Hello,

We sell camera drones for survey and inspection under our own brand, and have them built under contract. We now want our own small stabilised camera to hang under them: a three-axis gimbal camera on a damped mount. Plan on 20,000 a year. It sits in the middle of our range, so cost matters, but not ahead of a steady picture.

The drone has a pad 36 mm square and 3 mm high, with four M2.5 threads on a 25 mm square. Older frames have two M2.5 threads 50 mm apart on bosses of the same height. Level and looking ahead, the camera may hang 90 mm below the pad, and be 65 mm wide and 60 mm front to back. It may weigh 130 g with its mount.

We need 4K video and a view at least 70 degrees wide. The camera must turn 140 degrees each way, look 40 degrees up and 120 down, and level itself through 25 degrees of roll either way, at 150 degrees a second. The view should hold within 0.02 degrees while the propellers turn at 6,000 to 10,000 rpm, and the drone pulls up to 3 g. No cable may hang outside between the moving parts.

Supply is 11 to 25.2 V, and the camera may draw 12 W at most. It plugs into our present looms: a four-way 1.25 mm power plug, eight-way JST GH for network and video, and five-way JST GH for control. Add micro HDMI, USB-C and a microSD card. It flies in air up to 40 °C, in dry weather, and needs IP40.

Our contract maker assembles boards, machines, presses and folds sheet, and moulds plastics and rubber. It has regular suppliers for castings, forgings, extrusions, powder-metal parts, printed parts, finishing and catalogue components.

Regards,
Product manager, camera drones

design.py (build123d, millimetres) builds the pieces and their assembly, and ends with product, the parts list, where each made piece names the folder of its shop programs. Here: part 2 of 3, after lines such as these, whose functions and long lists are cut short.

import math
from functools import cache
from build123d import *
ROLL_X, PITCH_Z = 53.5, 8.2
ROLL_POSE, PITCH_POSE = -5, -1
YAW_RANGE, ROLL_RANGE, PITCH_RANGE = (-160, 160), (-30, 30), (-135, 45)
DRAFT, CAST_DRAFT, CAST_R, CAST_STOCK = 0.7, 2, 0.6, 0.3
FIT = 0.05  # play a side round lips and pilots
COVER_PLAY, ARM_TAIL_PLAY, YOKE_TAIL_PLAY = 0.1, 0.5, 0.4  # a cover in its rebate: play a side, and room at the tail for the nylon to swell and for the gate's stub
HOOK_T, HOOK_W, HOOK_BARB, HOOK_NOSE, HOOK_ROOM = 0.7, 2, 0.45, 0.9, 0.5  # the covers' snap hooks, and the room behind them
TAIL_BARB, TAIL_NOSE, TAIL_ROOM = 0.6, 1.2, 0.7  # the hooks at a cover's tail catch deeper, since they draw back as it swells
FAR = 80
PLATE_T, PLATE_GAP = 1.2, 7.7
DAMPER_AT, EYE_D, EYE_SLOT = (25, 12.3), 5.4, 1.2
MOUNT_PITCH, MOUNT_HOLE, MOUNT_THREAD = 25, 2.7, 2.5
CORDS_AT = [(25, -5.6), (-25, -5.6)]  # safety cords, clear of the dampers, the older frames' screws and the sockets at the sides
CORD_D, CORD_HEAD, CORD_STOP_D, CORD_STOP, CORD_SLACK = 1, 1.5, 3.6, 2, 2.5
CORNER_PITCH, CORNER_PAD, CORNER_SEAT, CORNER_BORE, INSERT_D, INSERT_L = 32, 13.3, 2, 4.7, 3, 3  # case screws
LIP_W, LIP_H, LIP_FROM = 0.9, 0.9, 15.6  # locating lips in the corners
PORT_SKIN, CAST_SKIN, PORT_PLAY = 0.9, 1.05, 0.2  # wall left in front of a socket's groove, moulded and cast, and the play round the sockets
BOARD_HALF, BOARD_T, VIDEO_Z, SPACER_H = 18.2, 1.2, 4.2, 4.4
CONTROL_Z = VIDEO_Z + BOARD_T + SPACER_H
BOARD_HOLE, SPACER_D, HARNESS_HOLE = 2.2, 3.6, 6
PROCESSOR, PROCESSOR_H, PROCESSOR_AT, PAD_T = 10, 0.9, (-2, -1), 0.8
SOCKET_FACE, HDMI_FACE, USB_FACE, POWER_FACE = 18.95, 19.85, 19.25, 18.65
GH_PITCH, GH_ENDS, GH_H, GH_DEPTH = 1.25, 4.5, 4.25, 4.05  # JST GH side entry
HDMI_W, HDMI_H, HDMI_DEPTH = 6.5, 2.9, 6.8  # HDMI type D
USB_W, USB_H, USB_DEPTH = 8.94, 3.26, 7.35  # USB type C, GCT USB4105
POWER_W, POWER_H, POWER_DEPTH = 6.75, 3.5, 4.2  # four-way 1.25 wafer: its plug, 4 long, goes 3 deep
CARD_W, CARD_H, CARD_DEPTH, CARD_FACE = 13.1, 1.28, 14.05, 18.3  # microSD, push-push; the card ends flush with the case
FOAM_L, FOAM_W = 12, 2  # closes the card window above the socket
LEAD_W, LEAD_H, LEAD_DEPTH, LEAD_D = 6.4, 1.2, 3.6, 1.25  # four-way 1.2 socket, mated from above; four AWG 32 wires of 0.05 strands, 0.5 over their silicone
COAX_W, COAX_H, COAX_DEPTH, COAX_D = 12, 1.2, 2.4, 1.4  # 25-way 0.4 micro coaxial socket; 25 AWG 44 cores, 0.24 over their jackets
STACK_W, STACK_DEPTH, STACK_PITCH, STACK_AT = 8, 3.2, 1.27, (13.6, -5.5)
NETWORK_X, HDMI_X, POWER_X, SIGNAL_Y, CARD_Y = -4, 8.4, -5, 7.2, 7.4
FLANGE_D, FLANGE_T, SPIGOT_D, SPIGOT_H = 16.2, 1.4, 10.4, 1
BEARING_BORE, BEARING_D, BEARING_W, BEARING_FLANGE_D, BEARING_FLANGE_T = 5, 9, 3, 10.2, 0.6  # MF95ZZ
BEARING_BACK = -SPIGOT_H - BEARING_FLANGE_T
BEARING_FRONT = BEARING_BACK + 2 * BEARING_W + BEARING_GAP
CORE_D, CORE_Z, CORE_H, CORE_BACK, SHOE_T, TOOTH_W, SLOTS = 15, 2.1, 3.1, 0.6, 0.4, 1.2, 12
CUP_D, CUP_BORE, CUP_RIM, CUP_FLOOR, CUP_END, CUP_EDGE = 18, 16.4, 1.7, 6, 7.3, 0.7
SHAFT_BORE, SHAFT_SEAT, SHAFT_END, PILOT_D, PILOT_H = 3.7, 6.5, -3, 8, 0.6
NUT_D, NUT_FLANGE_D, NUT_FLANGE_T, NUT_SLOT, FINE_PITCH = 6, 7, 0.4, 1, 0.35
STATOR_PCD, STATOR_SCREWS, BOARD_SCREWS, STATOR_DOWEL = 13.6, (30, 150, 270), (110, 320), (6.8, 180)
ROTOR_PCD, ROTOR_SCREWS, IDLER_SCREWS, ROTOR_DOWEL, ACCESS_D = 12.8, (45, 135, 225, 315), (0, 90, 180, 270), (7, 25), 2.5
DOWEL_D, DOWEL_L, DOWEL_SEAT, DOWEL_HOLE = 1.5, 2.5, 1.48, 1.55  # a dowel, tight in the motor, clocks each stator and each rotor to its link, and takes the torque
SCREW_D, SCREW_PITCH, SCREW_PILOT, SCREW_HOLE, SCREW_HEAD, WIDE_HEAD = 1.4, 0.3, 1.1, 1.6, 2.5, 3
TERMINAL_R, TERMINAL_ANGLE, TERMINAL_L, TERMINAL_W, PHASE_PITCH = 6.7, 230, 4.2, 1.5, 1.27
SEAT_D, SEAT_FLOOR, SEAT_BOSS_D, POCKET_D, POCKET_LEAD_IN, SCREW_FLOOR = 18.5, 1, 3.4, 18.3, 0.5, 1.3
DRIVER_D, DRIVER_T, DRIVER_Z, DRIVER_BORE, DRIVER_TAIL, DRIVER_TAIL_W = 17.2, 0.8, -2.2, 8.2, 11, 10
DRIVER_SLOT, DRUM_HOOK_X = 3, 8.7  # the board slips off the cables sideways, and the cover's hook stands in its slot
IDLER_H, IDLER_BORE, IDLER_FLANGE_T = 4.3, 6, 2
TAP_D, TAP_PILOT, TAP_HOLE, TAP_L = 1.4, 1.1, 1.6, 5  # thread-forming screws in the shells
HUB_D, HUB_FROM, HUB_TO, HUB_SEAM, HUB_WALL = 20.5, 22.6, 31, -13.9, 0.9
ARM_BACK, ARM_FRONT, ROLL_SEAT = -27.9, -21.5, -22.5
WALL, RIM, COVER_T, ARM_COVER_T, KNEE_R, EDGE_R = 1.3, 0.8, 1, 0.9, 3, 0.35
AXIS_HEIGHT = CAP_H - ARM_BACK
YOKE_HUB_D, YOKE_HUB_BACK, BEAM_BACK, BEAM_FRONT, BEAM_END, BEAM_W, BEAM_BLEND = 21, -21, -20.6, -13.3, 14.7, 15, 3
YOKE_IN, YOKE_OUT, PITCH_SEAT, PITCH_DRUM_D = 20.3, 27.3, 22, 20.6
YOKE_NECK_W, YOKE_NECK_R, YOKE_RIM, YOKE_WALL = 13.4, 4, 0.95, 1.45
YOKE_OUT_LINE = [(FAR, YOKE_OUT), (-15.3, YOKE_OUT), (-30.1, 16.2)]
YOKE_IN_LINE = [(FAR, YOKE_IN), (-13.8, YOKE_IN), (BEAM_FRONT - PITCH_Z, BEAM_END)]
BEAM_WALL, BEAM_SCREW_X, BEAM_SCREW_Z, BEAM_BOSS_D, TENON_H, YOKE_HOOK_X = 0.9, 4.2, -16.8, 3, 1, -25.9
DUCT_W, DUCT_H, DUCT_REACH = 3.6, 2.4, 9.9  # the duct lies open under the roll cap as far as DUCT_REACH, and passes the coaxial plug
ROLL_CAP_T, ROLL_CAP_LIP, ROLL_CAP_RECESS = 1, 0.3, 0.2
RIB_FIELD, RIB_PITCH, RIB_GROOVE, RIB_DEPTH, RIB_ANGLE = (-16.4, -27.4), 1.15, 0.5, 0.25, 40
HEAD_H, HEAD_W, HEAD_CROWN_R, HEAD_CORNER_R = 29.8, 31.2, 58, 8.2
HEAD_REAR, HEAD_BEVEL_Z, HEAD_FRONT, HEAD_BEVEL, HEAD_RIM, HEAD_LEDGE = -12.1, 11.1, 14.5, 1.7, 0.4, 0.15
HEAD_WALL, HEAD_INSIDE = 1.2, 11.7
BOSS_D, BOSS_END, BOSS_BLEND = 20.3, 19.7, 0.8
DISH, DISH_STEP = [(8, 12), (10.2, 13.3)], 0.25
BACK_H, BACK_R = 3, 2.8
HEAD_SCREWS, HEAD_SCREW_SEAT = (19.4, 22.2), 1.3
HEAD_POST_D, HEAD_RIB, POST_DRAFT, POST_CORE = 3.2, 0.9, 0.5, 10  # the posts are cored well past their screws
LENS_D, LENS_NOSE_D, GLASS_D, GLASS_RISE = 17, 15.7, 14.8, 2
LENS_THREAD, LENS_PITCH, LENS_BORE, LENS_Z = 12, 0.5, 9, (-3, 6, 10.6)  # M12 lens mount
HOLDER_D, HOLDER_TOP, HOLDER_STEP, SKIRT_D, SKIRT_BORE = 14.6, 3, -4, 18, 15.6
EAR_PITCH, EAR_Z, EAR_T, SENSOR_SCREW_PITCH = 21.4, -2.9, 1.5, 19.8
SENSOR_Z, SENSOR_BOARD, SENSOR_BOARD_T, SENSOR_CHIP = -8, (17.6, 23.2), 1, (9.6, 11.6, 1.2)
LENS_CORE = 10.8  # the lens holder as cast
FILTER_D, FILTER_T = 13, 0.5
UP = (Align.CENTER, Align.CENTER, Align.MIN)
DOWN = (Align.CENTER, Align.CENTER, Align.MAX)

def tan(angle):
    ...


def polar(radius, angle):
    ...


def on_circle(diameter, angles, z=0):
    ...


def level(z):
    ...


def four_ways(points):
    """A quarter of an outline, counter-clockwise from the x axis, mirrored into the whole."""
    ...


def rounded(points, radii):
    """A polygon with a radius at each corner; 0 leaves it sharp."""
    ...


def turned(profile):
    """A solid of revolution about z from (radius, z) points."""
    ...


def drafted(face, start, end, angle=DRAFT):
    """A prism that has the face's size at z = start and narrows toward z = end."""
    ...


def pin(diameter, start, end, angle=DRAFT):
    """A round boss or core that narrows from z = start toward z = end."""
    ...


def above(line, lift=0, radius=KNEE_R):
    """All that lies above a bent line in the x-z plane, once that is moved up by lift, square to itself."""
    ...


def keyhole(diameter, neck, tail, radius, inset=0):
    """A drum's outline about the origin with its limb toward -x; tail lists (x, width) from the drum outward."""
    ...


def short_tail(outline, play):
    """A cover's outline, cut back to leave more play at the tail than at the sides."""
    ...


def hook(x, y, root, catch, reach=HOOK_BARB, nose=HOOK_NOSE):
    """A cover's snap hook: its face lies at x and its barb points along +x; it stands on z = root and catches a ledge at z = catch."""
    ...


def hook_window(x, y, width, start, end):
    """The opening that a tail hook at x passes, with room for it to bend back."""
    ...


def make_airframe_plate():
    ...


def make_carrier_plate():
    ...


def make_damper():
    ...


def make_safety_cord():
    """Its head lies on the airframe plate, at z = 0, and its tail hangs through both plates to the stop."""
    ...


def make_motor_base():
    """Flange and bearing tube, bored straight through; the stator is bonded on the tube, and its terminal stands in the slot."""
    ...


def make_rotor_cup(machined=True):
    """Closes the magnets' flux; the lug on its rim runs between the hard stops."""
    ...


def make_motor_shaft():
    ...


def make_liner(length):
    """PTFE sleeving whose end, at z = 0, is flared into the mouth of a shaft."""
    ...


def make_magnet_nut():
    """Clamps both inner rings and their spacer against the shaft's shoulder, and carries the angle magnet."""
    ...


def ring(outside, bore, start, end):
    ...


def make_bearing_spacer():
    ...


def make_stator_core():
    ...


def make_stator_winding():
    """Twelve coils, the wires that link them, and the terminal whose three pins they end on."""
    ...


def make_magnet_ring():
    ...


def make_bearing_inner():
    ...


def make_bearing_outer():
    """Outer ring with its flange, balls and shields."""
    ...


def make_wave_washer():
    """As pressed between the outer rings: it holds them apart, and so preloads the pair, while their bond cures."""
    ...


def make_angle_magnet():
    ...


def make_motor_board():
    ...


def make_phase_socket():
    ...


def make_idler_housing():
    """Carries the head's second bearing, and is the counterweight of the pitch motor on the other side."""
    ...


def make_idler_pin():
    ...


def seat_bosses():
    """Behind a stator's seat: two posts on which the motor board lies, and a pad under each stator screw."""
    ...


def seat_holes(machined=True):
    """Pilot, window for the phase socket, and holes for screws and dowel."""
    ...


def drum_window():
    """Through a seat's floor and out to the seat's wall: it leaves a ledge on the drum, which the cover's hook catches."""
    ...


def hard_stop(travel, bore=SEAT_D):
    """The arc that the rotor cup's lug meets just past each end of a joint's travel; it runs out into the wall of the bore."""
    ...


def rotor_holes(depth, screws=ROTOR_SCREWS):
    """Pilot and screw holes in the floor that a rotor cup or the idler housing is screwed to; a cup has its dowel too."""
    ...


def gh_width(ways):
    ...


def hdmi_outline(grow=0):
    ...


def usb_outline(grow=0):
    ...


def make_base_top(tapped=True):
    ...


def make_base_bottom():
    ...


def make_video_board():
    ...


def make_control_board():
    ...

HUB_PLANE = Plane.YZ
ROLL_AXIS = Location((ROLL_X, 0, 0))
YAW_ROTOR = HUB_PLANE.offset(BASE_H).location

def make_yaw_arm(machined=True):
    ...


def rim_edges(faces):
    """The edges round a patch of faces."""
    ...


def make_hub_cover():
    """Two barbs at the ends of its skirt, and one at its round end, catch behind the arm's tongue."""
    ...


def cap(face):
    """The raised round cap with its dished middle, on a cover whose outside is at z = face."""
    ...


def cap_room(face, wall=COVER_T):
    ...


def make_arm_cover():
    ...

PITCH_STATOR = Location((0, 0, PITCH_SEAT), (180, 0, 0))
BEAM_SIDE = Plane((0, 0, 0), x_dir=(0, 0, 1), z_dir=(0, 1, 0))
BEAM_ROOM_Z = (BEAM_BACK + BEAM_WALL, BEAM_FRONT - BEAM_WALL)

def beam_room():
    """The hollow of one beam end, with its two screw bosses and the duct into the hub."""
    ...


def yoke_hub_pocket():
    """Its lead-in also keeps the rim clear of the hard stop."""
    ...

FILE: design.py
def make_yoke_hub():
    floor = ROLL_SEAT + CUP_END
    with BuildPart() as part:
        with BuildSketch(mode=Mode.PRIVATE) as plan:
            Circle(YOKE_HUB_D / 2)
            Rectangle(BEAM_W, 2 * BEAM_END + 2)
            fillet(plan.vertices().filter_by(lambda v: 1 < abs(v.Y) < BEAM_END), BEAM_BLEND)
        add(drafted(plan.sketch, BEAM_BACK, BEAM_FRONT))
        chamfer(part.faces().sort_by(Axis.Z)[-1].edges(), EDGE_R)
        Box(FAR, 2 * BEAM_END, FAR, mode=Mode.INTERSECT)
        add(pin(YOKE_HUB_D, BEAM_BACK, YOKE_HUB_BACK, 20))
        add(yoke_hub_pocket(), mode=Mode.SUBTRACT)
        add(pin(CUP_D, BEAM_FRONT, floor + SCREW_FLOOR, 0), mode=Mode.SUBTRACT)
        with Locations((0, 0, ROLL_SEAT)):
            add(rotor_holes(SCREW_FLOOR), mode=Mode.SUBTRACT)
        with BuildSketch(level(floor)):  # the cables lie in this slot
            Circle(DUCT_REACH)
            Rectangle(DUCT_W, FAR, mode=Mode.INTERSECT)
        extrude(amount=BEAM_FRONT - floor, mode=Mode.SUBTRACT)
        with PolarLocations(0, 2):
            add(beam_room(), mode=Mode.SUBTRACT)
    return part.part


def roll_cap_recess():
    """The cables bend under it."""
    return pin(PILOT_D + 2, 0, ROLL_CAP_RECESS, 45)


def make_roll_cap():
    lip, rim = CUP_D / 2 - FIT, YOKE_HUB_D / 2 - EDGE_R / 2
    with BuildPart() as part:
        add(turned([(0, 0), (lip - RIM, 0), (lip - RIM, -ROLL_CAP_LIP), (lip, -ROLL_CAP_LIP), (lip, 0), (rim, 0), (rim, ROLL_CAP_T), (0, ROLL_CAP_T)]))
        fillet(part.faces().sort_by(Axis.Z)[-1].edges(), ROLL_CAP_T / 2)
        add(roll_cap_recess(), mode=Mode.SUBTRACT)
    return part.part


def yoke_outline(inset=0, end=BEAM_BACK - PITCH_Z):
    return keyhole(PITCH_DRUM_D, YOKE_NECK_W, [(YOKE_OUT_LINE[1][0], YOKE_NECK_W), (end, BEAM_W)], YOKE_NECK_R, inset)


def yoke_cover_outline(play=0):
    return yoke_outline(YOKE_RIM + play, BEAM_BACK - PITCH_Z + 0.1)


@cache
def yoke_arm_room():
    with BuildPart() as channel:
        add(drafted(yoke_outline(YOKE_WALL), YOKE_OUT, BEAM_END + WALL))
        add(above(YOKE_IN_LINE, SEAT_FLOOR), mode=Mode.INTERSECT)
        with Locations(PITCH_STATOR):
            add(pin(SEAT_D + 2 * RIM, 3, -SEAT_FLOOR, 0), mode=Mode.SUBTRACT)
            add(seat_bosses(), mode=Mode.SUBTRACT)
        with Locations((BEAM_SCREW_Z - PITCH_Z, 0, BEAM_END + WALL)), GridLocations(0, 2 * BEAM_SCREW_X, 1, 2):
            Cylinder(TAP_HOLE / 2, WALL, align=DOWN)
        with Locations((BEAM_ROOM_Z[1] - PITCH_Z - 0.2, 0, BEAM_END - TENON_H)):
            Box(DUCT_H, DUCT_W, 4, align=(Align.MAX, Align.CENTER, Align.MIN))
        add(hook_window(YOKE_HOOK_X, 0, HOOK_W + 2 * PORT_PLAY, BEAM_END - TENON_H, BEAM_END + WALL))
    with BuildPart() as part:
        extrude(yoke_cover_outline(), amount=FAR / 2)
        add(above(YOKE_OUT_LINE, -COVER_T), mode=Mode.INTERSECT)
        add(channel.part)
    return part.part


def make_yoke_arm():
    with BuildPart() as part:
        add(drafted(yoke_outline(), BEAM_END, YOKE_OUT + 1))
        add(above(YOKE_OUT_LINE), mode=Mode.SUBTRACT)
        add(above(YOKE_IN_LINE), mode=Mode.INTERSECT)
        fillet(rim_edges(part.faces().filter_by(lambda f: f.normal_at().Z > 0.5)), EDGE_R)
        inner = rim_edges(part.faces().filter_by(lambda f: f.normal_at().Z < -0.5 and f.center().Z > BEAM_END + FIT))
        chamfer([edge for edge in inner if edge.center().Z > BEAM_END + FIT], EDGE_R)
        with Locations((sum(BEAM_ROOM_Z) / 2 - PITCH_Z, 0, BEAM_END)):  # tenon between the beam's bosses
            Box(BEAM_ROOM_Z[1] - BEAM_ROOM_Z[0] - 2 * FIT, 2 * BEAM_SCREW_X - BEAM_BOSS_D - 4 * FIT, TENON_H, align=DOWN)
        with Locations((BEAM_ROOM_Z[1] - PITCH_Z, 0, BEAM_END)):
            Box(1, DUCT_W, TENON_H, align=DOWN, mode=Mode.SUBTRACT)
        add(yoke_arm_room(), mode=Mode.SUBTRACT)
        with Locations(PITCH_STATOR):
            Cylinder(SEAT_D / 2, PITCH_SEAT - YOKE_IN, align=UP, mode=Mode.SUBTRACT)
            add(hard_stop(PITCH_RANGE))
            add(seat_holes(), mode=Mode.SUBTRACT)
            add(drum_window(), mode=Mode.SUBTRACT)
    return part.part


def rib_grooves(hand):
    with BuildPart() as part:
        with BuildSketch():
            with Locations(Location((sum(RIB_FIELD) / 2, 0), hand * (90 - RIB_ANGLE))), GridLocations(0, RIB_PITCH, 1, 13):
                Rectangle(FAR, RIB_GROOVE)
            add(short_tail(yoke_cover_outline(0.5), YOKE_TAIL_PLAY), mode=Mode.INTERSECT)
            with Locations((sum(RIB_FIELD) / 2, 0)):
                Rectangle(RIB_FIELD[0] - RIB_FIELD[1], FAR, mode=Mode.INTERSECT)
        extrude(amount=FAR / 2)
        add(above(YOKE_OUT_LINE, -RIB_DEPTH), mode=Mode.INTERSECT)
    return part.part


def yoke_hooks():
    """One reaches through the tenon, and one through the pitch stator's seat."""
    with BuildPart() as part:
        add(hook(YOKE_HOOK_X, 0, YOKE_OUT, BEAM_END - TENON_H, TAIL_BARB, TAIL_NOSE))
        add(hook(DRUM_HOOK_X, 0, YOKE_OUT, PITCH_SEAT + SEAT_FLOOR))
        add(above(YOKE_OUT_LINE, -COVER_T / 2), mode=Mode.SUBTRACT)
    return part.part


def make_yoke_cover(hand):
    """hand 1 is the left cover, -1 the right: their ribs slant opposite ways."""
    with BuildPart() as part:
        extrude(short_tail(yoke_cover_outline(COVER_PLAY), YOKE_TAIL_PLAY), amount=FAR / 2)
        add(above(YOKE_OUT_LINE), mode=Mode.SUBTRACT)
        add(above(YOKE_OUT_LINE, -COVER_T), mode=Mode.INTERSECT)
        add(cap(YOKE_OUT))
        add(cap_room(YOKE_OUT), mode=Mode.SUBTRACT)
        add(rib_grooves(hand), mode=Mode.SUBTRACT)
        add(yoke_hooks())
    return part.part


def make_left_yoke_cover():
    return make_yoke_cover(1)


def make_right_yoke_cover():
    return make_yoke_cover(-1)


# ---------------------------------------------------------------- head

PITCH_ROTOR = BEAM_SIDE.location * PITCH_STATOR
ROTOR_FACE = PITCH_SEAT - CUP_END


def head_outline(inset=0):
    with BuildSketch() as sketch:
        Rectangle(FAR, FAR)
        for side in (1, -1):
            for centre in ((side * (HEAD_H / 2 - HEAD_CROWN_R), 0), (0, side * (HEAD_W / 2 - HEAD_CROWN_R))):
                with Locations(Location(centre, 180 + math.degrees(math.atan2(-centre[1], -centre[0])))):
                    Circle(HEAD_CROWN_R - inset, mode=Mode.INTERSECT)
        fillet(sketch.vertices(), HEAD_CORNER_R - inset)
    return sketch.face()


def head_inside(inset=0):
    """The sides are flat inside, for the screws of rotor and idler."""
    with BuildSketch() as sketch:
        add(head_outline(HEAD_WALL + inset))
        Rectangle(FAR, 2 * (head_flat(HEAD_REAR) - inset), mode=Mode.INTERSECT)
    return sketch.face()


def head_flat(z):
    return ROTOR_FACE - SCREW_FLOOR - z * tan(DRAFT)


def head_screw_places():
    return [(x * HEAD_SCREWS[0] / 2, y * HEAD_SCREWS[1] / 2) for x, y in four_ways([(1, 1)])]


def corner_post(at):
    """It stands so close to the corner that it runs into the wall."""
    with BuildSketch() as sketch:
        with Locations(Location(at, math.degrees(math.atan2(at[1], at[0])))), Locations((HEAD_POST_D / 2, 0)):
            SlotOverall(2 * HEAD_POST_D, HEAD_POST_D)
    return sketch.face()


def holder_post(side):
    """It stands clear of the wall, on a thin rib."""
    with BuildSketch() as sketch:
        with Locations(Location((side * EAR_PITCH / 2, 0), 90 - 90 * side)):
            Circle(HEAD_POST_D / 2)
            Rectangle(HEAD_H - EAR_PITCH, HEAD_RIB, align=(Align.MIN, Align.CENTER))
    return sketch.face()


@cache
def head_room():
    with BuildPart() as part:
        add(drafted(head_inside(), HEAD_REAR, HEAD_INSIDE))
        add(turned([(0, DISH[0][1] - 1), (DISH[0][0] + 0.5, DISH[0][1] - 1), (DISH[1][0], HEAD_INSIDE), (0, HEAD_INSIDE)]), mode=Mode.SUBTRACT)
        for at in head_screw_places():
            add(drafted(corner_post(at), HEAD_INSIDE, HEAD_REAR, POST_DRAFT), mode=Mode.SUBTRACT)
        for side in (1, -1):
            add(drafted(holder_post(side), HEAD_INSIDE, EAR_Z, POST_DRAFT), mode=Mode.SUBTRACT)
        with Locations(*[(*at, HEAD_REAR) for at in head_screw_places()], *[(side * EAR_PITCH / 2, 0, EAR_Z) for side in (1, -1)]):
            add(pin(TAP_PILOT + FIT, 0, POST_CORE, POST_DRAFT))
    return part.part


def boss_room(screws, access):
    """The pocket for the rotor cup or the idler housing. The screws of each are driven through the access holes of the other."""
    with BuildPart() as part:
        add(pin(POCKET_D, PITCH_SEAT - BOSS_END, CUP_END))
        add(rotor_holes(SCREW_FLOOR + 0.3, screws))
        with Locations(*on_circle(ROTOR_PCD, access, CUP_END)):
            Cylinder(ACCESS_D / 2, SCREW_FLOOR + 0.3, align=UP)
    return part.part


IDLER_ROTOR = Rot(0, 0, 180) * PITCH_ROTOR * Rot(0, 0, 180)


def head_dish():
    """A cone round the lens, which steps up and opens out to a narrow, even rim."""
    radius, step = DISH[1][0], DISH[1][1] + DISH_STEP
    with BuildPart() as part:
        with BuildSketch(level(step)):
            Circle(radius)
        with BuildSketch(level(HEAD_FRONT)):
            add(head_outline(HEAD_BEVEL + HEAD_RIM))
        loft(ruled=True)
        add(turned([(0, HEAD_BEVEL_Z - 1), (DISH[0][0], HEAD_BEVEL_Z - 1), *DISH, (radius, step), (0, step)]))
    return part.part


def make_head_shell():
    with BuildPart() as part:
        extrude(level(HEAD_REAR) * head_outline(), amount=HEAD_BEVEL_Z - HEAD_REAR)
        for side in (PITCH_ROTOR, IDLER_ROTOR):
            add(pin(BOSS_D + 0.2, PITCH_SEAT - 11, PITCH_SEAT - BOSS_END).moved(side))
        fillet(part.edges().filter_by(GeomType.BSPLINE), BOSS_BLEND)
        ends = part.faces().sort_by(Axis.Y)
        chamfer(ends[0].edges() + ends[-1].edges(), EDGE_R)
        add(drafted(head_outline(HEAD_LEDGE), HEAD_BEVEL_Z, HEAD_FRONT, math.degrees(math.atan2(HEAD_BEVEL - HEAD_LEDGE, HEAD_FRONT - HEAD_BEVEL_Z))))
        add(head_dish(), mode=Mode.SUBTRACT)
        add(head_room(), mode=Mode.SUBTRACT)
        add(boss_room(ROTOR_SCREWS, IDLER_SCREWS).moved(PITCH_ROTOR), mode=Mode.SUBTRACT)
        add(boss_room(IDLER_SCREWS, ROTOR_SCREWS).moved(IDLER_ROTOR), mode=Mode.SUBTRACT)
    return part.part


def clear_of_posts(face, radius):
    with BuildSketch() as sketch:
        add(face)
        with Locations(*head_screw_places()):
            Circle(radius, mode=Mode.SUBTRACT)
    return sketch.faces().sort_by(SortBy.AREA)[-1]


def head_back_room():
    with BuildPart() as part:
        add(drafted(clear_of_posts(head_inside(2 * FIT + LIP_W), 3.2), HEAD_REAR + LIP_H, HEAD_REAR - BACK_H + HEAD_WALL, 3))
    return part.part


def make_head_back():
    back = HEAD_REAR - BACK_H
    with BuildPart() as part:
        add(drafted(head_outline(), HEAD_REAR, back))
        fillet(part.faces().sort_by(Axis.Z)[0].edges(), BACK_R)
        extrude(level(HEAD_REAR) * clear_of_posts(head_inside(2 * FIT), 2.3), amount=LIP_H)
        add(head_back_room(), mode=Mode.SUBTRACT)
        with Locations(*head_screw_places()):
            add(pin(3.1, back, HEAD_REAR - HEAD_SCREW_SEAT), mode=Mode.SUBTRACT)
            Hole(TAP_HOLE / 2)
    return part.part


def holder_room(bore):
    with BuildPart() as part:
        add(pin(SKIRT_BORE, SENSOR_Z - 1, HOLDER_STEP - FILTER_T, CAST_DRAFT))
        add(pin(FILTER_D + 4 * FIT, HOLDER_STEP - FILTER_T, HOLDER_STEP, CAST_DRAFT))
        add(pin(bore, HOLDER_STEP, HOLDER_TOP, 0 if bore == LENS_THREAD else CAST_DRAFT))
    return part.part


def make_lens_holder(machined=True):
    foot, shoulder = SENSOR_Z - (0 if machined else CAST_STOCK), EAR_Z
    with BuildPart() as part:
        with BuildSketch(mode=Mode.PRIVATE) as skirt:
            Circle(SKIRT_D / 2)
            SlotOverall(SENSOR_SCREW_PITCH + 3.4, 3.6, rotation=90)
        add(drafted(skirt.sketch, shoulder, foot, CAST_DRAFT / 2))
        add(pin(HOLDER_D, shoulder, HOLDER_TOP, CAST_DRAFT / 2))
        with BuildSketch(mode=Mode.PRIVATE) as ears:
            SlotOverall(EAR_PITCH + 3.6, 4.4)
        add(drafted(ears.sketch, shoulder, shoulder - EAR_T, CAST_DRAFT))
        add(holder_room(LENS_THREAD if machined else LENS_CORE), mode=Mode.SUBTRACT)
        if machined:
            with GridLocations(EAR_PITCH, 0, 2, 1):
                Hole(TAP_HOLE / 2)
            with GridLocations(0, SENSOR_SCREW_PITCH, 1, 2):
                Hole(SCREW_D / 2)
    return part.part


def sensor_board_corners():
    x, y = (size / 2 for size in SENSOR_BOARD)
    return four_ways([(x, y - 4.2), (x - 2.6, y)])


def make_sensor_board():
    with BuildPart() as part:
        extrude(rounded(sensor_board_corners(), [1] * 8), amount=SENSOR_BOARD_T)
        with GridLocations(0, SENSOR_SCREW_PITCH, 1, 2):
            Hole(SCREW_HOLE / 2)
    return part.part


def make_lens_barrel():
    tail, neck, shoulder = LENS_Z
    nose = DISH[0][1]
    return turned([(LENS_BORE / 2, tail), (LENS_THREAD / 2, tail), (LENS_THREAD / 2, neck), (LENS_D / 2, neck + 1), (LENS_D / 2, shoulder), (LENS_NOSE_D / 2, shoulder),
                   (LENS_NOSE_D / 2, nose), (GLASS_D / 2, nose), (GLASS_D / 2, shoulder), (GLASS_D / 2 - 1, shoulder), (LENS_BORE / 2, neck)])


def element(diameter, back, front, back_rise, front_rise):
    """A glass between two spherical faces, whose rims lie at back and front."""
    with BuildPart() as part:
        with BuildSketch(Plane.XZ):
            with BuildLine():
                Line((0, back + back_rise), (0, front + front_rise))
                Line((diameter / 2, back), (diameter / 2, front))
                TangentArc((0, front + front_rise), (diameter / 2, front), tangent=(1, 0))
                TangentArc((0, back + back_rise), (diameter / 2, back), tangent=(1, 0))
            make_face()
        revolve(axis=Axis.Z)
    return part.part


def make_front_glass():
    return element(GLASS_D, LENS_Z[2], DISH[0][1], 2.4, GLASS_RISE)


def make_rear_glass():
    return element(LENS_BORE, LENS_Z[0] + 0.8, LENS_Z[0] + 5, -0.7, 0.8)


def make_filter():
    with BuildPart() as part:
        Cylinder(FILTER_D / 2, FILTER_T, align=DOWN)
    return part.part


# ---------------------------------------------------------------- bought parts
# A socket stands on z = 0, with its mouth on y = 0, facing -y.

FRONT = (Align.CENTER, Align.MIN, Align.MIN)


def cross_recess(top, width, depth):
    with BuildPart() as part:
        with BuildSketch(level(top)):
            Rectangle(width, width / 4)
            Rectangle(width / 4, width)
        extrude(amount=-depth)
    return part.part


def make_screw(diameter, length, head, height, point=0.0):
    """A cross-recessed screw; point is the length of a thread-forming tip."""
    tip = (0.1 * diameter, point) if point else (0.38 * diameter, 0.12 * diameter)
    with BuildPart() as part:
        add(turned([(0, -length), (tip[0], -length), (diameter / 2, tip[1] - length), (diameter / 2, 0), (head / 2, 0), (head / 2, height), (0, height)]))
        fillet(part.faces().sort_by(Axis.Z)[-1].edges(), 0.45 * height)
        add(cross_recess(height, 0.55 * head, 0.7 * height), mode=Mode.SUBTRACT)
    return part.part


def make_wafer_screw(length, head):
    return make_screw(SCREW_D, length, head, 0.5)


def make_dowel():
    with BuildPart() as part:
        Cylinder(DOWEL_D / 2, DOWEL_L, align=UP)
        chamfer(part.edges().filter_by(GeomType.CIRCLE), 0.1 * DOWEL_D)
    return part.part


def make_gh_socket(ways):
    """JST GH: contacts below, the latch's pocket above."""
    width = gh_width(ways)
    with BuildPart() as part:
        Box(width, GH_DEPTH, GH_H, align=FRONT)
        with Locations((0, 0, 0.5)):
            Box(width - 1.4, GH_DEPTH - 1, 2, align=FRONT, mode=Mode.SUBTRACT)
        with Locations((0, 0, 3)):
            Box(0.5 * width, GH_DEPTH - 1, 0.9, align=FRONT, mode=Mode.SUBTRACT)
            with GridLocations(width - 1.9, 0, 2, 1):
                Box(0.7, 2, 0.7, align=FRONT, mode=Mode.SUBTRACT)
        with GridLocations(GH_PITCH, 0, ways, 1):
            with Locations((0, 0.8, 0.9)):
                Box(0.2, GH_DEPTH - 1.5, 0.6, align=FRONT)
            with Locations((0, 0, 2)):
                Box(0.5, GH_DEPTH - 1, 0.6, align=FRONT)
    return part.part


def make_power_socket():
    with BuildPart() as part:
        Box(POWER_W, POWER_DEPTH, POWER_H, align=FRONT)
        with Locations((0, 0, 0.5)):
            Box(POWER_W - 1, POWER_DEPTH - 1.2, POWER_H - 1, align=FRONT, mode=Mode.SUBTRACT)
        with GridLocations(2 * GH_PITCH, 0, 2, 1):
            Box(0.4, 2, 0.5, align=FRONT, mode=Mode.SUBTRACT)
        with Locations((0, 0.8, 1.6)), GridLocations(GH_PITCH, 0, 4, 1):
            Box(0.3, POWER_DEPTH - 1.5, 0.6, align=FRONT)
    return part.part


def shielded_socket(outline, depth, tongue, height):
    with BuildPart() as part:
        extrude(Plane.XZ * outline(0), amount=depth, dir=(0, 1, 0))
        extrude(Plane.XZ * outline(-0.3), amount=depth - 1.2, dir=(0, 1, 0), mode=Mode.SUBTRACT)
        with Locations((0, 0.8, height)):
            Box(tongue, depth - 1.5, 0.65, align=FRONT)
    return part.part


def make_hdmi_socket():
    return shielded_socket(hdmi_outline, HDMI_DEPTH, 4.3, 1.3)

def make_usb_socket():
    return shielded_socket(usb_outline, USB_DEPTH, 6.7, 1.28)


def make_card_socket():
    with BuildPart() as part:
        Box(CARD_W, CARD_DEPTH, CARD_H, align=FRONT)
        with Locations((0, 0, 0.3)):
            Box(11.15, CARD_DEPTH - 0.8, 0.85, align=FRONT, mode=Mode.SUBTRACT)
    return part.part


def make_flat_plug(width, depth, height):
    """The rib on one side keys it."""
    with BuildPart() as part:
        with Locations((0, 0, 0.3)):
            Box(width - 1.6, depth - 0.6, height - 0.3, align=FRONT)
            with Locations((width / 2 - 0.8, 1, 0)):
                Box(0.7, 0.8, height - 0.3, align=FRONT)
    return part.part


def make_flat_socket(width, depth, height):
    with BuildPart() as part:
        Box(width, depth, height, align=FRONT)
        add(make_flat_plug(width, depth, height), mode=Mode.SUBTRACT)
    return part.part


def make_stack_socket():
    with BuildPart() as part:
        Box(STACK_W, STACK_DEPTH, SPACER_H / 2, align=UP)
        with Locations((0, 0, 0.4)), GridLocations(STACK_PITCH, STACK_PITCH, 6, 2):
            Box(0.45, 0.45, SPACER_H, align=UP, mode=Mode.SUBTRACT)
    return part.part


def make_stack_header():
    with BuildPart() as part:
        Box(STACK_W, STACK_DEPTH, SPACER_H / 2 - 0.2, align=UP)
        with GridLocations(STACK_PITCH, STACK_PITCH, 6, 2):
            Box(0.4, 0.4, SPACER_H - 0.6, align=UP)
    return part.part


def make_block(length, width, height):
    with BuildPart() as part:
        Box(length, width, height, align=UP)
    return part.part


def seated(x, y, z, turn=0, under=False):
    """A place on a board; under hangs the part below it."""
    return Location((x, y, z), (0, 0, turn)) * Rot(0, 180 * under, 0)


# Where the sockets stand, in the frame of their board: x, y, turn, on the underside
VIDEO_SOCKETS = {"network": (NETWORK_X, -SOCKET_FACE, 0, False), "hdmi": (HDMI_X, -HDMI_FACE, 0, False), "card": (CARD_FACE, CARD_Y, 90, False),
                 "coax": (-2.2, 5, 0, False), "stack": (*STACK_AT, 90, False), "processor": (*PROCESSOR_AT, 0, True)}
CONTROL_SOCKETS = {"power": (POWER_X, -POWER_FACE, 0, False), "usb": (0, USB_FACE, 180, False), "signal": (-SOCKET_FACE, SIGNAL_Y, -90, True),
                   "yaw": (-13.2, -4, -90, True), "roll": (-5.5, 0, 90, True), "pitch": (0, -5.5, 180, True), "stack": (*STACK_AT, 90, True)}
DRIVER_SOCKETS = {"lead": (0.3 - DRIVER_TAIL, 0, -90, True), "phases": (*polar(TERMINAL_R, TERMINAL_ANGLE), TERMINAL_ANGLE, False)}
SENSOR_SOCKETS = {"coax": (0, -7.2, 0, True), "sensor": (0, 0, 0, False)}


def socket(board, sockets, name, thickness=BOARD_T):
    x, y, turn, under = sockets[name]
    return board * seated(x, y, 0 if under else thickness, turn, under)


def circle_of(place, diameter, angles, z, down=False):
    """Places of screws on a circle, with their heads at z."""
    return [place * seated(*at, 0, down) for at in on_circle(diameter, angles, z)]


def square(place, pitch, z, down=False):
    return [place * seated(x * pitch / 2, y * pitch / 2, z, 0, down) for x, y in four_ways([(1, 1)])]


if __name__ == "__main__":
    arm = Pos(0, 0, AXIS_HEIGHT)
    base = arm * HUB_PLANE.location
    yoke = arm * ROLL_AXIS * Rot(0, 0, ROLL_POSE)
    fork = yoke * Pos(0, 0, PITCH_Z)
    head = fork * Rot(0, -PITCH_POSE, 0)
    sides = [fork * BEAM_SIDE.location, fork * Rot(0, 0, 180) * BEAM_SIDE.location]
    stators = [arm * YAW_ROTOR, arm * ROLL_AXIS * Pos(0, 0, ROLL_SEAT), sides[0] * PITCH_STATOR]
    rotors = [stators[0], yoke * Pos(0, 0, ROLL_SEAT), head * PITCH_ROTOR]
    idler, idler_seat = head * IDLER_ROTOR, sides[1] * PITCH_STATOR
    bearings = [place * at for place in stators for at in (Pos(0, 0, BEARING_BACK), seated(0, 0, BEARING_FRONT, 0, True))] + [idler * Pos(0, 0, CUP_END - IDLER_H - BEARING_FLANGE_T)]
    video, control = base * Pos(0, 0, VIDEO_Z), base * Pos(0, 0, CONTROL_Z)
    drivers = [place * Pos(0, 0, DRIVER_Z - DRIVER_T) for place in stators]
    sensor = head * Pos(0, 0, SENSOR_Z - SENSOR_BOARD_T)
    leads = [socket(board, DRIVER_SOCKETS, "lead") for board in drivers] + [socket(control, CONTROL_SOCKETS, name) for name in ("yaw", "roll", "pitch")]
    coaxes = [socket(video, VIDEO_SOCKETS, "coax"), socket(sensor, SENSOR_SOCKETS, "coax")]
    dowels = [place * Pos(*polar(*STATOR_DOWEL), FLANGE_T - DOWEL_L) for place in stators] + [place * Pos(*polar(*ROTOR_DOWEL), CUP_FLOOR) for place in rotors]
    stator_screws = [at for place in (*stators, idler_seat) for at in circle_of(place, STATOR_PCD, STATOR_SCREWS, -SCREW_FLOOR, True)]
    rotor_screws = [at for place in rotors[:2] for at in circle_of(place, ROTOR_PCD, ROTOR_SCREWS, CUP_END + SCREW_FLOOR)]
    for at in circle_of(rotors[2], ROTOR_PCD, ROTOR_SCREWS, 0) + circle_of(idler, ROTOR_PCD, IDLER_SCREWS, 0):  # these lie on the drafted inside of the head
        rotor_screws.append(at * Pos(0, 0, PITCH_SEAT - head_flat((head.inverse() * at).position.Z)))
    shell_screws = [side * Pos(BEAM_SCREW_Z - PITCH_Z, y, BEAM_END + WALL) for side in sides for y in (-BEAM_SCREW_X, BEAM_SCREW_X)]
    shell_screws += [head * seated(x, 0, EAR_Z - EAR_T, 0, True) for x in (-EAR_PITCH / 2, EAR_PITCH / 2)]
    shell_screws += [head * seated(x, y, HEAD_REAR - HEAD_SCREW_SEAT, 45, True) for x, y in head_screw_places()]
    short_screws = [at for place in drivers for at in circle_of(place, STATOR_PCD, BOARD_SCREWS, 0, True)]
    short_screws += [sensor * seated(0, y, 0, 0, True) for y in (-SENSOR_SCREW_PITCH / 2, SENSOR_SCREW_PITCH / 2)]

    def copies(piece, places):
        return [place * piece for place in places]

    assembly = Compound(children=[
        base * Pos(0, 0, -2 * PLATE_T - PLATE_GAP) * make_airframe_plate(),  # Airframe plate-1
        base * Pos(0, 0, -PLATE_T) * make_carrier_plate(),  # Carrier plate-1
        *copies(make_damper(), [base * Pos(x, y, -PLATE_T - PLATE_GAP / 2) for x, y in four_ways([DAMPER_AT])]),  # Damper
        *copies(make_safety_cord(), [base * Pos(x, y, -2 * PLATE_T - PLATE_GAP) for x, y in CORDS_AT]),  # Safety cord
        *copies(ring(CORD_STOP_D, CORD_D, 0, CORD_STOP), [base * Pos(x, y, CORD_SLACK) for x, y in CORDS_AT]),  # Cord stop
        *copies(make_screw(MOUNT_THREAD, 4, 4.7, 1.3), square(base, MOUNT_PITCH, -PLATE_T, True)),  # Carrier screw
        base * make_base_top(),  # Base top-1
        base * make_base_bottom(),  # Base bottom-1
        *copies(make_screw(2, 12, 4, 1.6), square(base, CORNER_PITCH, CORNER_SEAT, True)),  # Case screw
        *copies(ring(INSERT_D, 2, -INSERT_L, 0), square(control, CORNER_PITCH, BOARD_T, True)),  # Case insert
        video * make_video_board(),  # Video board-1
        socket(video, VIDEO_SOCKETS, "processor") * make_block(PROCESSOR, PROCESSOR, PROCESSOR_H),  # Video processor-1
        socket(video, VIDEO_SOCKETS, "processor") * Pos(0, 0, PROCESSOR_H) * make_block(PROCESSOR, PROCESSOR, PAD_T),  # Processor pad-1
        socket(video, VIDEO_SOCKETS, "network") * make_gh_socket(8),  # Network socket-1
        socket(video, VIDEO_SOCKETS, "hdmi") * make_hdmi_socket(),  # HDMI socket-1
        socket(video, VIDEO_SOCKETS, "card") * make_card_socket(),  # Card socket-1
        video * Pos(BOARD_HALF - FOAM_W / 2, CARD_Y, BOARD_T + CARD_H) * make_block(FOAM_W, FOAM_L, SPACER_H - CARD_H),  # Window foam-1
        socket(video, VIDEO_SOCKETS, "stack") * make_stack_socket(),  # Stack socket-1
        control * make_control_board(),  # Control board-1
        socket(control, CONTROL_SOCKETS, "stack") * make_stack_header(),  # Stack header-1
        socket(control, CONTROL_SOCKETS, "power") * make_power_socket(),  # Power socket-1
        socket(control, CONTROL_SOCKETS, "usb") * make_usb_socket(),  # USB socket-1
        socket(control, CONTROL_SOCKETS, "signal") * make_gh_socket(5),  # Signal socket-1
        *copies(ring(SPACER_D, BOARD_HOLE, 0, SPACER_H), square(control, CORNER_PITCH, 0, True)),  # Board spacer
        *copies(make_flat_socket(LEAD_W, LEAD_DEPTH, LEAD_H), leads),  # Lead socket
        *copies(make_flat_plug(LEAD_W, LEAD_DEPTH, LEAD_H), leads),  # Lead plug
        *copies(make_flat_socket(COAX_W, COAX_DEPTH, COAX_H), coaxes),  # Coax socket
        *copies(make_flat_plug(COAX_W, COAX_DEPTH, COAX_H), coaxes),  # Coax plug
        *copies(make_motor_base(), stators),  # Motor base
        *copies(make_stator_core(), stators),  # Stator core
        *copies(make_stator_winding(), stators),  # Stator winding
        *copies(make_bearing_outer(), bearings),  # Bearing outer ring
        *copies(make_bearing_inner(), bearings),  # Bearing inner ring
        *copies(make_rotor_cup(), rotors),  # Rotor cup
        *copies(make_magnet_ring(), rotors),  # Rotor magnet
        *copies(make_motor_shaft(), rotors),  # Motor shaft
        *copies(make_liner(CUP_END + PILOT_H - SHAFT_END), [place * Pos(0, 0, CUP_END + PILOT_H) for place in rotors]),  # Shaft liner
        *copies(make_bearing_spacer(), [place * Pos(0, 0, BEARING_BACK + BEARING_W) for place in rotors]),  # Bearing spacer
        *copies(make_wave_washer(), [place * Pos(0, 0, BEARING_BACK + BEARING_W) for place in stators]),  # Wave washer
        *copies(make_dowel(), dowels),  # Dowel
        *copies(make_magnet_nut(), rotors),  # Magnet nut
        *copies(make_angle_magnet(), rotors),  # Angle magnet
        *copies(make_motor_board(), drivers),  # Motor board
        *copies(make_phase_socket(), [socket(board, DRIVER_SOCKETS, "phases", DRIVER_T) for board in drivers]),  # Phase socket
        *copies(make_wafer_screw(2.5, WIDE_HEAD), stator_screws),  # Stator screw
        *copies(make_wafer_screw(2.5, WIDE_HEAD), rotor_screws),  # Rotor screw
        *copies(make_wafer_screw(4, SCREW_HEAD), short_screws),  # Short screw
        arm * make_yaw_arm(),  # Yaw arm-1
        base * make_hub_cover(),  # Hub cover-1
        arm * make_arm_cover(),  # Arm cover-1
        yoke * make_yoke_hub(),  # Yoke hub-1
        yoke * Pos(0, 0, BEAM_FRONT) * make_roll_cap(),  # Roll cap-1
        *copies(make_yoke_arm(), sides),  # Yoke arm
        sides[0] * make_left_yoke_cover(),  # Left yoke cover-1
        sides[1] * make_right_yoke_cover(),  # Right yoke cover-1
        *copies(make_screw(TAP_D, TAP_L, 2.7, 1.16, 1.1), shell_screws),  # Shell screw
        idler_seat * make_idler_pin(),  # Idler pin-1
        idler_seat * seated(0, 0, -SPIGOT_H, 0, True) * make_liner(SPIGOT_H + CUP_END + PILOT_H),  # Pin liner-1
        idler * make_idler_housing(),  # Idler housing-1
        head * make_head_shell(),  # Head shell-1
        head * make_head_back(),  # Head back-1
        head * make_lens_holder(),  # Lens holder-1
        head * make_lens_barrel(),  # Lens barrel-1
        head * make_front_glass(),  # Front glass-1
        head * make_rear_glass(),  # Rear glass-1
        head * Pos(0, 0, HOLDER_STEP) * make_filter(),  # Infrared filter-1
        sensor * make_sensor_board(),  # Sensor board-1
        socket(sensor, SENSOR_SOCKETS, "sensor", SENSOR_BOARD_T) * make_block(*SENSOR_CHIP),  # Image sensor-1
    ])

    def named(piece, *numbers):
        return [f"{piece}-{n}" for n in numbers]

    def spot(place, *point):
        return [round(v, 3) for v in (place * Pos(*point)).position]

    def way(place, *direction):
        return [round(v, 5) for v in ((place * Pos(*direction)).position - place.position).normalized()]

    def share(piece, count, n):
        """The copies that belong to motor n; the idler is the fourth."""
        return named(piece, *range(count * (n - 1) + 1, count * n + 1))

    def stator_side(n):
        return ([f"{piece}-{n}" for piece in ("Motor base", "Stator core", "Stator winding", "Wave washer", "Dowel", "Motor board", "Phase socket", "Lead socket", "Lead plug")]
                + share("Bearing outer ring", 2, n) + share("Stator screw", 3, n) + share("Short screw", 2, n))

    def rotor_side(n):
        return ([f"{piece}-{n}" for piece in ("Rotor cup", "Rotor magnet", "Motor shaft", "Shaft liner", "Bearing spacer", "Magnet nut", "Angle magnet")]
                + [f"Dowel-{n + 3}"] + share("Bearing inner ring", 2, n) + share("Rotor screw", 4, n))

    def motor_joins(n):
        return [[f"Stator core-{n}", f"Motor base-{n}", "glue"], [f"Rotor magnet-{n}", f"Rotor cup-{n}", "glue"], [f"Motor shaft-{n}", f"Rotor cup-{n}", "press"],
                [f"Angle magnet-{n}", f"Magnet nut-{n}", "glue"], [f"Lead socket-{n}", f"Motor board-{n}", "solder"], [f"Phase socket-{n}", f"Motor board-{n}", "solder"],
                [f"Magnet nut-{n}", f"Motor shaft-{n}", "glue"], [f"Shaft liner-{n}", f"Motor shaft-{n}", "press"],
                [f"Dowel-{n}", f"Motor base-{n}", "press"], [f"Dowel-{n + 3}", f"Rotor cup-{n}", "press"],
                *[[outer, f"Motor base-{n}", "glue"] for outer in share("Bearing outer ring", 2, n)]]

    def put(names, place=None, direction=(0, 0, 1), travel=12):
        step = {"put": [names] if isinstance(names, str) else names}
        return step if place is None else step | {"from": way(place, *direction), "travel": travel}

    def put_along(name, place, *moves):
        return {"put": [name], "path": [[round(a - b, 3) for a, b in zip(spot(place, *move), spot(place, 0, 0, 0))] for move in moves]}

    BACK = (0, 0, -1)

    def bearing(n):
        return [f"Bearing outer ring-{n}", f"Bearing inner ring-{n}"]

    def motor_steps(n):
        at = stators[n - 1]
        return [{"group": f"rotor {n}", "steps": [put(f"Rotor cup-{n}"), put([f"Motor shaft-{n}", f"Dowel-{n + 3}"], at), put(f"Shaft liner-{n}", at), put(f"Rotor magnet-{n}", at, BACK)]},
                {"group": f"motor {n}", "steps": [put(f"Motor base-{n}"), put(f"Dowel-{n}", at, BACK), put([f"Stator core-{n}", f"Stator winding-{n}"], at), put(bearing(2 * n), at), put(f"@rotor {n}", at),
                                                  put([f"Bearing spacer-{n}", f"Wave washer-{n}"], at, BACK), put(bearing(2 * n - 1), at, BACK), put(f"Magnet nut-{n}", at, BACK),
                                                  put(f"Angle magnet-{n}", at, BACK)]},
                {"group": f"driver {n}", "steps": [put(f"Motor board-{n}"), put(f"Phase socket-{n}", at), put([f"Lead socket-{n}", f"Lead plug-{n}"], at, BACK)]}]

    def stator_steps(n):
        """The motor is screwed to its seat; then its board is pushed onto the stator's pins, and takes screws of its own."""
        return [put(names, stators[n - 1], BACK, 20) for names in (share("Stator screw", 3, n), f"@driver {n}", share("Short screw", 2, n))]

    def cable(d, cores, finish, *points):
        return {"d": d, "cores": cores, "finish": finish, "through": [[body, spot(place, *at), way(place, *heading)] for body, place, at, heading in points]}

    def mouth(body, place, arriving=False, x=0):
        """Where a lead leaves or enters its plug."""
        return (body, place, (x, 0, 0.67), (0, 1 if arriving else -1, 0))

    def service_loop():
        """Slack between the two boards, with which the video board lifts off far enough to be unplugged."""
        z = CONTROL_Z - SPACER_H / 2
        return [("frame", base, (*at, z), (*heading, 0)) for at, heading in (((-3, -5), (0, -1)), ((2.5, -10.5), (1, 0)), ((8, -5), (0, 1)), ((3.4, 0.2), (-1, 0.2)))]

    def down_the_arm(angle, side):
        """Up the yaw shaft, which the three cables enter at their angles and twist along, then through the hub and the slanted channel; side is the lane."""
        across, shaft = side * (COAX_D + FIT), [(0, SHAFT_END), (1, (SHAFT_END + CUP_FLOOR) / 2), (2, CUP_FLOOR)]
        return [("frame", control, (*polar(1.1, angle), BOARD_T), (*polar(-0.2, angle), 1)),
                *[("arm" if k else "frame", stators[0], (*polar(0.9, angle + 50 * k), z), (0, 0, 1)) for k, z in shaft],
                ("arm", arm, (27, across, -4.5), BACK), ("arm", arm, (27, across, HUB_SEAM - 0.5), BACK), ("arm", arm, (31, 1.2 * across, -19.5), (0.87, 0.15 * side, -0.48))]

    def through_roll(side):
        """Past the roll board's socket, up the roll shaft and out along one yoke arm."""
        roll, out = arm * ROLL_AXIS, sides[side < 0]
        return [("arm", roll, (-14.5, 4.1 * side, -24.7), (0.87, 0, -0.48)), ("arm", roll, (-10.8, 4.2 * side, -26.25), (1, 0, 0)), ("arm", roll, (-7, 4 * side, -26.3), (1, -0.25 * side, 0)),
                ("arm", roll, (-1.9, 1.4 * side, -26.55), (0.9, -0.4 * side, 0)), ("arm", roll, (0.1, 0.9 * side, -24.7), (0, 0, 1)), ("yoke", yoke, (0.95 * side, 0, -20), (0, 0, 1)),
                ("yoke", yoke, (0.7 * side, -0.4 * side, -16.6), (0, 0, 1)), ("yoke", yoke, (0.6 * side, 2.6 * side, -13.85), (0, side, 0)), ("yoke", yoke, (0.4 * side, 4.2 * side, -13.88), (0, side, -0.1)),
                ("yoke", yoke, (0, 8 * side, -14.42), (0, side, -0.2)), ("yoke", yoke, (0, 10.6 * side, -15.3), (0, side, -0.25)), ("yoke", yoke, (0, 14.3 * side, -15.6), (0, side, 0)),
                ("yoke", out, (-20.3, 0, 19.4), (0.8, 0, 0.6))]

    def made(name, material, finish, **more):
        return {name: {"folder": name.lower().replace(" ", "_"), "material": material, "finish": finish, **more}}

    def bought(name, what, material, finish, grams, **more):
        return {name: {"bought": what, "material": material, "finish": finish, "grams": grams, **more}}

    def thread(male, d, pitch, start, end, at=(0, 0)):
        return {"male": male, "d": d, "pitch": pitch, "from": [*at, start], "to": [*at, end]}

    def wafer(name, length, head):
        return bought(name, f"wafer head screw M1.4x{length}, head {head}, cross recess, with a locking patch", "steel", "blackened steel", 0.02 + 0.01 * length,
                      threads=[thread(True, SCREW_D, SCREW_PITCH, 0, -length)])

    SHELL, METAL, ANODISED, IVORY = "#2a2b2e plastic", "#2a2b2e paint", "#202124 anodised aluminium", "#e3dac4 plastic"
    STATOR = "wound stator 15 x 3.1 with three terminal pins, 12 slots, 26 ohm, 10 V 0.39 A, 13.4 mNm/A, for a frameless gimbal motor"
    BEARING = "flanged ball bearing MF95ZZ 5 x 9 x 3"
    LEAD, COAX = "wire-to-board connector, 4 ways at 1.2, 2 A, socket and keyed plug", "micro coaxial connector, 25 ways at 0.4, socket and keyed plug"
    LENS = "M12 lens, 4.5 mm, f/2.8, for a 1/1.7 inch sensor"

    product = {
        "name": "Three-axis drone gimbal camera",
        "yearly": 20000,
        "pieces": {
            **made("Airframe plate", "aluminium 5052-H32", ANODISED),
            **made("Carrier plate", "aluminium 5052-H32", ANODISED),
            **made("Damper", "silicone", "black rubber"),
            **bought("Safety cord", "stranded steel cord 1.0, 14.6 long, with a stop 3.6 x 1.5 pressed on one end", "steel", "steel", 0.2),
            **bought("Cord stop", "crimp stop 3.6 x 2 for 1.0 steel cord", "aluminium", "aluminium", 0.05),
            **made("Base top", "aluminium A380", METAL),
            **made("Base bottom", "PA6-GF30", SHELL),
            **made("Yaw arm", "aluminium A380", METAL),
            **made("Hub cover", "PA6", SHELL),
            **made("Arm cover", "PA6", SHELL),
            **made("Yoke hub", "PA6-GF30", SHELL),
            **made("Roll cap", "PA6-GF30", SHELL),
            **made("Yoke arm", "PA6-GF30", SHELL),
            **made("Left yoke cover", "PA6", SHELL),
            **made("Right yoke cover", "PA6", SHELL),
            **made("Head shell", "PA6-GF30", SHELL),
            **made("Head back", "PA6-GF30", SHELL),
            **made("Lens holder", "aluminium A380", "black paint", threads=[thread(False, LENS_THREAD, LENS_PITCH, HOLDER_TOP, HOLDER_STEP)]),
            **made("Motor base", "aluminium 6061-T6", "aluminium"),
            **made("Rotor cup", "case-hardening steel 16MnCr5", "black paint"),
            **made("Motor shaft", "stainless steel 303", "stainless steel", threads=[thread(True, BEARING_BORE, FINE_PITCH, SHAFT_END, BEARING_BACK)]),
            **made("Magnet nut", "brass C360", "brass", threads=[thread(False, BEARING_BORE, FINE_PITCH, SHAFT_END, BEARING_BACK)]),
            **made("Bearing spacer", "stainless steel 303", "stainless steel"),
            **made("Idler housing", "stainless steel 303", "stainless steel"),
            **made("Idler pin", "stainless steel 303", "stainless steel"),
            **made("Video board", "FR4", "green"),
            **made("Control board", "FR4", "green"),
            **made("Motor board", "FR4", "green"),
            **made("Sensor board", "FR4", "green"),
            **bought("Stator core", STATOR, "electrical steel", "grey steel", 1.2),
            **bought("Stator winding", STATOR, "copper", "copper", 0.9),
            **bought("Rotor magnet", "rotor magnet ring 16.4 x 15.4 x 4 of arc segments, 14 poles, neodymium N42SH, for a frameless gimbal motor", "neodymium", "dark grey paint", 0.7),
            **bought("Angle magnet", "ring magnet 7.5 x 6 x 1, magnetised across, neodymium N42SH", "neodymium", "nickel", 0.12),
            **bought("Bearing outer ring", BEARING, "bearing steel", "steel", 0.47),
            **bought("Bearing inner ring", BEARING, "bearing steel", "steel", 0.21),
            **bought("Wave washer", "wave spring washer 7.7 x 8.9 x 0.12, three waves, free height 1.7, 4 N at 1.4", "spring steel", "steel", 0.015),
            **bought("Shaft liner", "PTFE sleeving 3.85 x 3.55, 10.9 long, one end flared", "PTFE", "white plastic", 0.05),
            **bought("Pin liner", "PTFE sleeving 3.85 x 3.55, 8.9 long, one end flared", "PTFE", "white plastic", 0.04),
            **bought("Lens barrel", LENS, "aluminium", "black paint", 2.9, threads=[thread(True, LENS_THREAD, LENS_PITCH, LENS_Z[1], LENS_Z[0])]),
            **bought("Front glass", LENS, "glass", "#3a1830 glass", 0.7),
            **bought("Rear glass", LENS, "glass", "#3a1830 glass", 1.1),
            **bought("Infrared filter", "infrared cut filter glass 13 x 0.5", "glass", "clear", 0.17),
            # Processor, memory and network chip are one package, and its pin order and the image sensor's are assumed
            **bought("Image sensor", "CMOS image sensor 1/1.7 inch, 8 MP, 0.4 W", "ceramic", "#20303c plastic", 0.4),
            **bought("Video processor", "4K video processor with its memory in the package, QFN-88, 2.5 W", "epoxy", "black plastic", 0.3),
            **bought("Processor pad", "tacky thermal pad 10 x 10 x 1, 3 W/mK", "silicone", "#7d9cc0 rubber", 0.3),
            **bought("Network socket", "socket JST SM08B-GHS-TB, 8 ways", "PA9T", IVORY, 0.3),
            **bought("Signal socket", "socket JST SM05B-GHS-TB, 5 ways", "PA9T", IVORY, 0.2),
            **bought("Power socket", "power socket, 4 ways at 1.25, side entry, 1 A a way", "PA9T", IVORY, 0.12),
            **bought("HDMI socket", "micro HDMI socket, type D", "steel", "nickel", 0.35),
            **bought("USB socket", "USB-C socket GCT USB4105, 16 contacts", "steel", "nickel", 0.6),
            **bought("Card socket", "microSD card socket, push-push, 13.1 x 14.05 x 1.28", "steel", "nickel", 0.45),
            **bought("Window foam", "self-adhesive foam strip 12 x 2, 4.5 high before it is squeezed", "foam", "black rubber", 0.02),
            **bought("Stack socket", "board socket 2 x 6 at 1.27", "LCP", "black plastic", 0.1),
            **bought("Stack header", "board header 2 x 6 at 1.27", "LCP", "black plastic", 0.1),
            **bought("Phase socket", "board socket 1 x 3 at 1.27, 1 A a way", "LCP", "black plastic", 0.03),
            **bought("Lead socket", LEAD, "LCP", IVORY, 0.03),
            **bought("Lead plug", LEAD, "LCP", "black plastic", 0.03),
            **bought("Coax socket", COAX, "LCP", "black plastic", 0.05),
            **bought("Coax plug", COAX, "steel", "nickel", 0.06),
            **bought("Board spacer", "solder-on spacer 3.6 x 2.2 x 4.4, tinned steel", "steel", "tin", 0.22),
            **wafer("Stator screw", 2.5, WIDE_HEAD), **wafer("Rotor screw", 2.5, WIDE_HEAD), **wafer("Short screw", 4, SCREW_HEAD),
            "Dowel": {"bought": "ISO2338 1.5x2.5", "finish": "steel"},
            "Carrier screw": {"bought": "ISO7380 M2.5x4", "finish": "blackened steel"},  # this and the case screw are set with thread locker
            "Case screw": {"bought": "ISO7045 M2x12", "finish": "blackened steel"},
            "Case insert": {"bought": "INSERT M2x3", "finish": "brass"},
            "Shell screw": {"bought": "TAPPING 1.4x5", "finish": "blackened steel"},
        },
        "bodies": {
            "frame": ["Airframe plate-1", "Base bottom-1", *stator_side(1)],
            "arm": ["Yaw arm-1", "Hub cover-1", "Arm cover-1", *rotor_side(1), *stator_side(2)],
            "yoke": ["Yoke hub-1", "Roll cap-1", *named("Yoke arm", 1, 2), "Left yoke cover-1", "Right yoke cover-1", *named("Shell screw", 1, 2, 3, 4), "Idler pin-1", "Pin liner-1", "Bearing inner ring-7",
                     *share("Stator screw", 3, 4), *rotor_side(2), *stator_side(3)],
            "head": ["Head shell-1", "Head back-1", "Idler housing-1", "Bearing outer ring-7", *share("Rotor screw", 4, 4), "Lens holder-1", "Lens barrel-1", "Front glass-1", "Rear glass-1",
                     "Infrared filter-1", "Sensor board-1", "Image sensor-1", "Coax socket-2", "Coax plug-2", *named("Short screw", 7, 8),
                     *named("Shell screw", *range(5, 11)), *rotor_side(3)],
        },
        "joins": [
            *motor_joins(1), *motor_joins(2), *motor_joins(3),
            ["Bearing outer ring-7", "Idler housing-1", "glue"], ["Pin liner-1", "Idler pin-1", "press"],
            *[[insert, "Base bottom-1", "press"] for insert in named("Case insert", 1, 2, 3, 4)],
            *[[part, "Video board-1", "solder"] for part in ("Video processor-1", "Network socket-1", "HDMI socket-1", "Card socket-1", "Stack socket-1", "Coax socket-1")],
            *[[part, "Control board-1", "solder"] for part in ("Stack header-1", "Power socket-1", "USB socket-1", "Signal socket-1", *named("Lead socket", 4, 5, 6), *named("Board spacer", 1, 2, 3, 4))],
            ["Image sensor-1", "Sensor board-1", "solder"], ["Coax socket-2", "Sensor board-1", "solder"], ["Infrared filter-1", "Lens holder-1", "glue"],
            ["Lens barrel-1", "Lens holder-1", "glue"], ["Front glass-1", "Lens barrel-1", "crimp"], ["Rear glass-1", "Lens barrel-1", "crimp"],
            ["Processor pad-1", "Base top-1", "glue"], ["Window foam-1", "Card socket-1", "glue"],
            ["Hub cover-1", "Yaw arm-1", "snap"], ["Arm cover-1", "Yaw arm-1", "snap"], ["Roll cap-1", "Yoke hub-1", "glue"],
            ["Left yoke cover-1", "Yoke arm-1", "snap"], ["Right yoke cover-1", "Yoke arm-2", "snap"],
            *[[cord, "Airframe plate-1", "glue"] for cord in named("Safety cord", 1, 2)],
            *[[f"Cord stop-{n}", f"Safety cord-{n}", "crimp"] for n in (1, 2)],
        ],
        "joints": [
            {"name": "yaw", "type": "hinge", "on": "frame", "moves": "arm", "at": spot(stators[0], 0, 0, CORE_Z), "axis": [1, 0, 0], "range": list(YAW_RANGE)},
            {"name": "roll", "type": "hinge", "on": "arm", "moves": "yoke", "at": spot(stators[1], 0, 0, CORE_Z), "axis": [0, 0, 1], "range": [end - ROLL_POSE for end in ROLL_RANGE]},
            {"name": "pitch", "type": "hinge", "on": "yoke", "moves": "head", "at": spot(stators[2], 0, 0, CORE_Z), "axis": way(stators[2], 0, 0, 1), "range": [end - PITCH_POSE for end in PITCH_RANGE]},
        ],
        # Direct drive: 13.4 mNm/A gives 2.8 mNm at 0.21 A, and 5.1 mNm at the 0.38 A that 10 V drives through 26 ohm
        "drives": [{"joint": joint, "by": [f"Stator core-{n}", f"Rotor magnet-{n}"], "rated": 0.0028, "peak": 0.0051, "speed": 180} for n, joint in enumerate(("yaw", "roll", "pitch"), 1)],
        "tools": [{"on": "Front glass-1", "at": spot(head, 0, 0, DISH[0][1] + GLASS_RISE), "payload_kg": 0}],
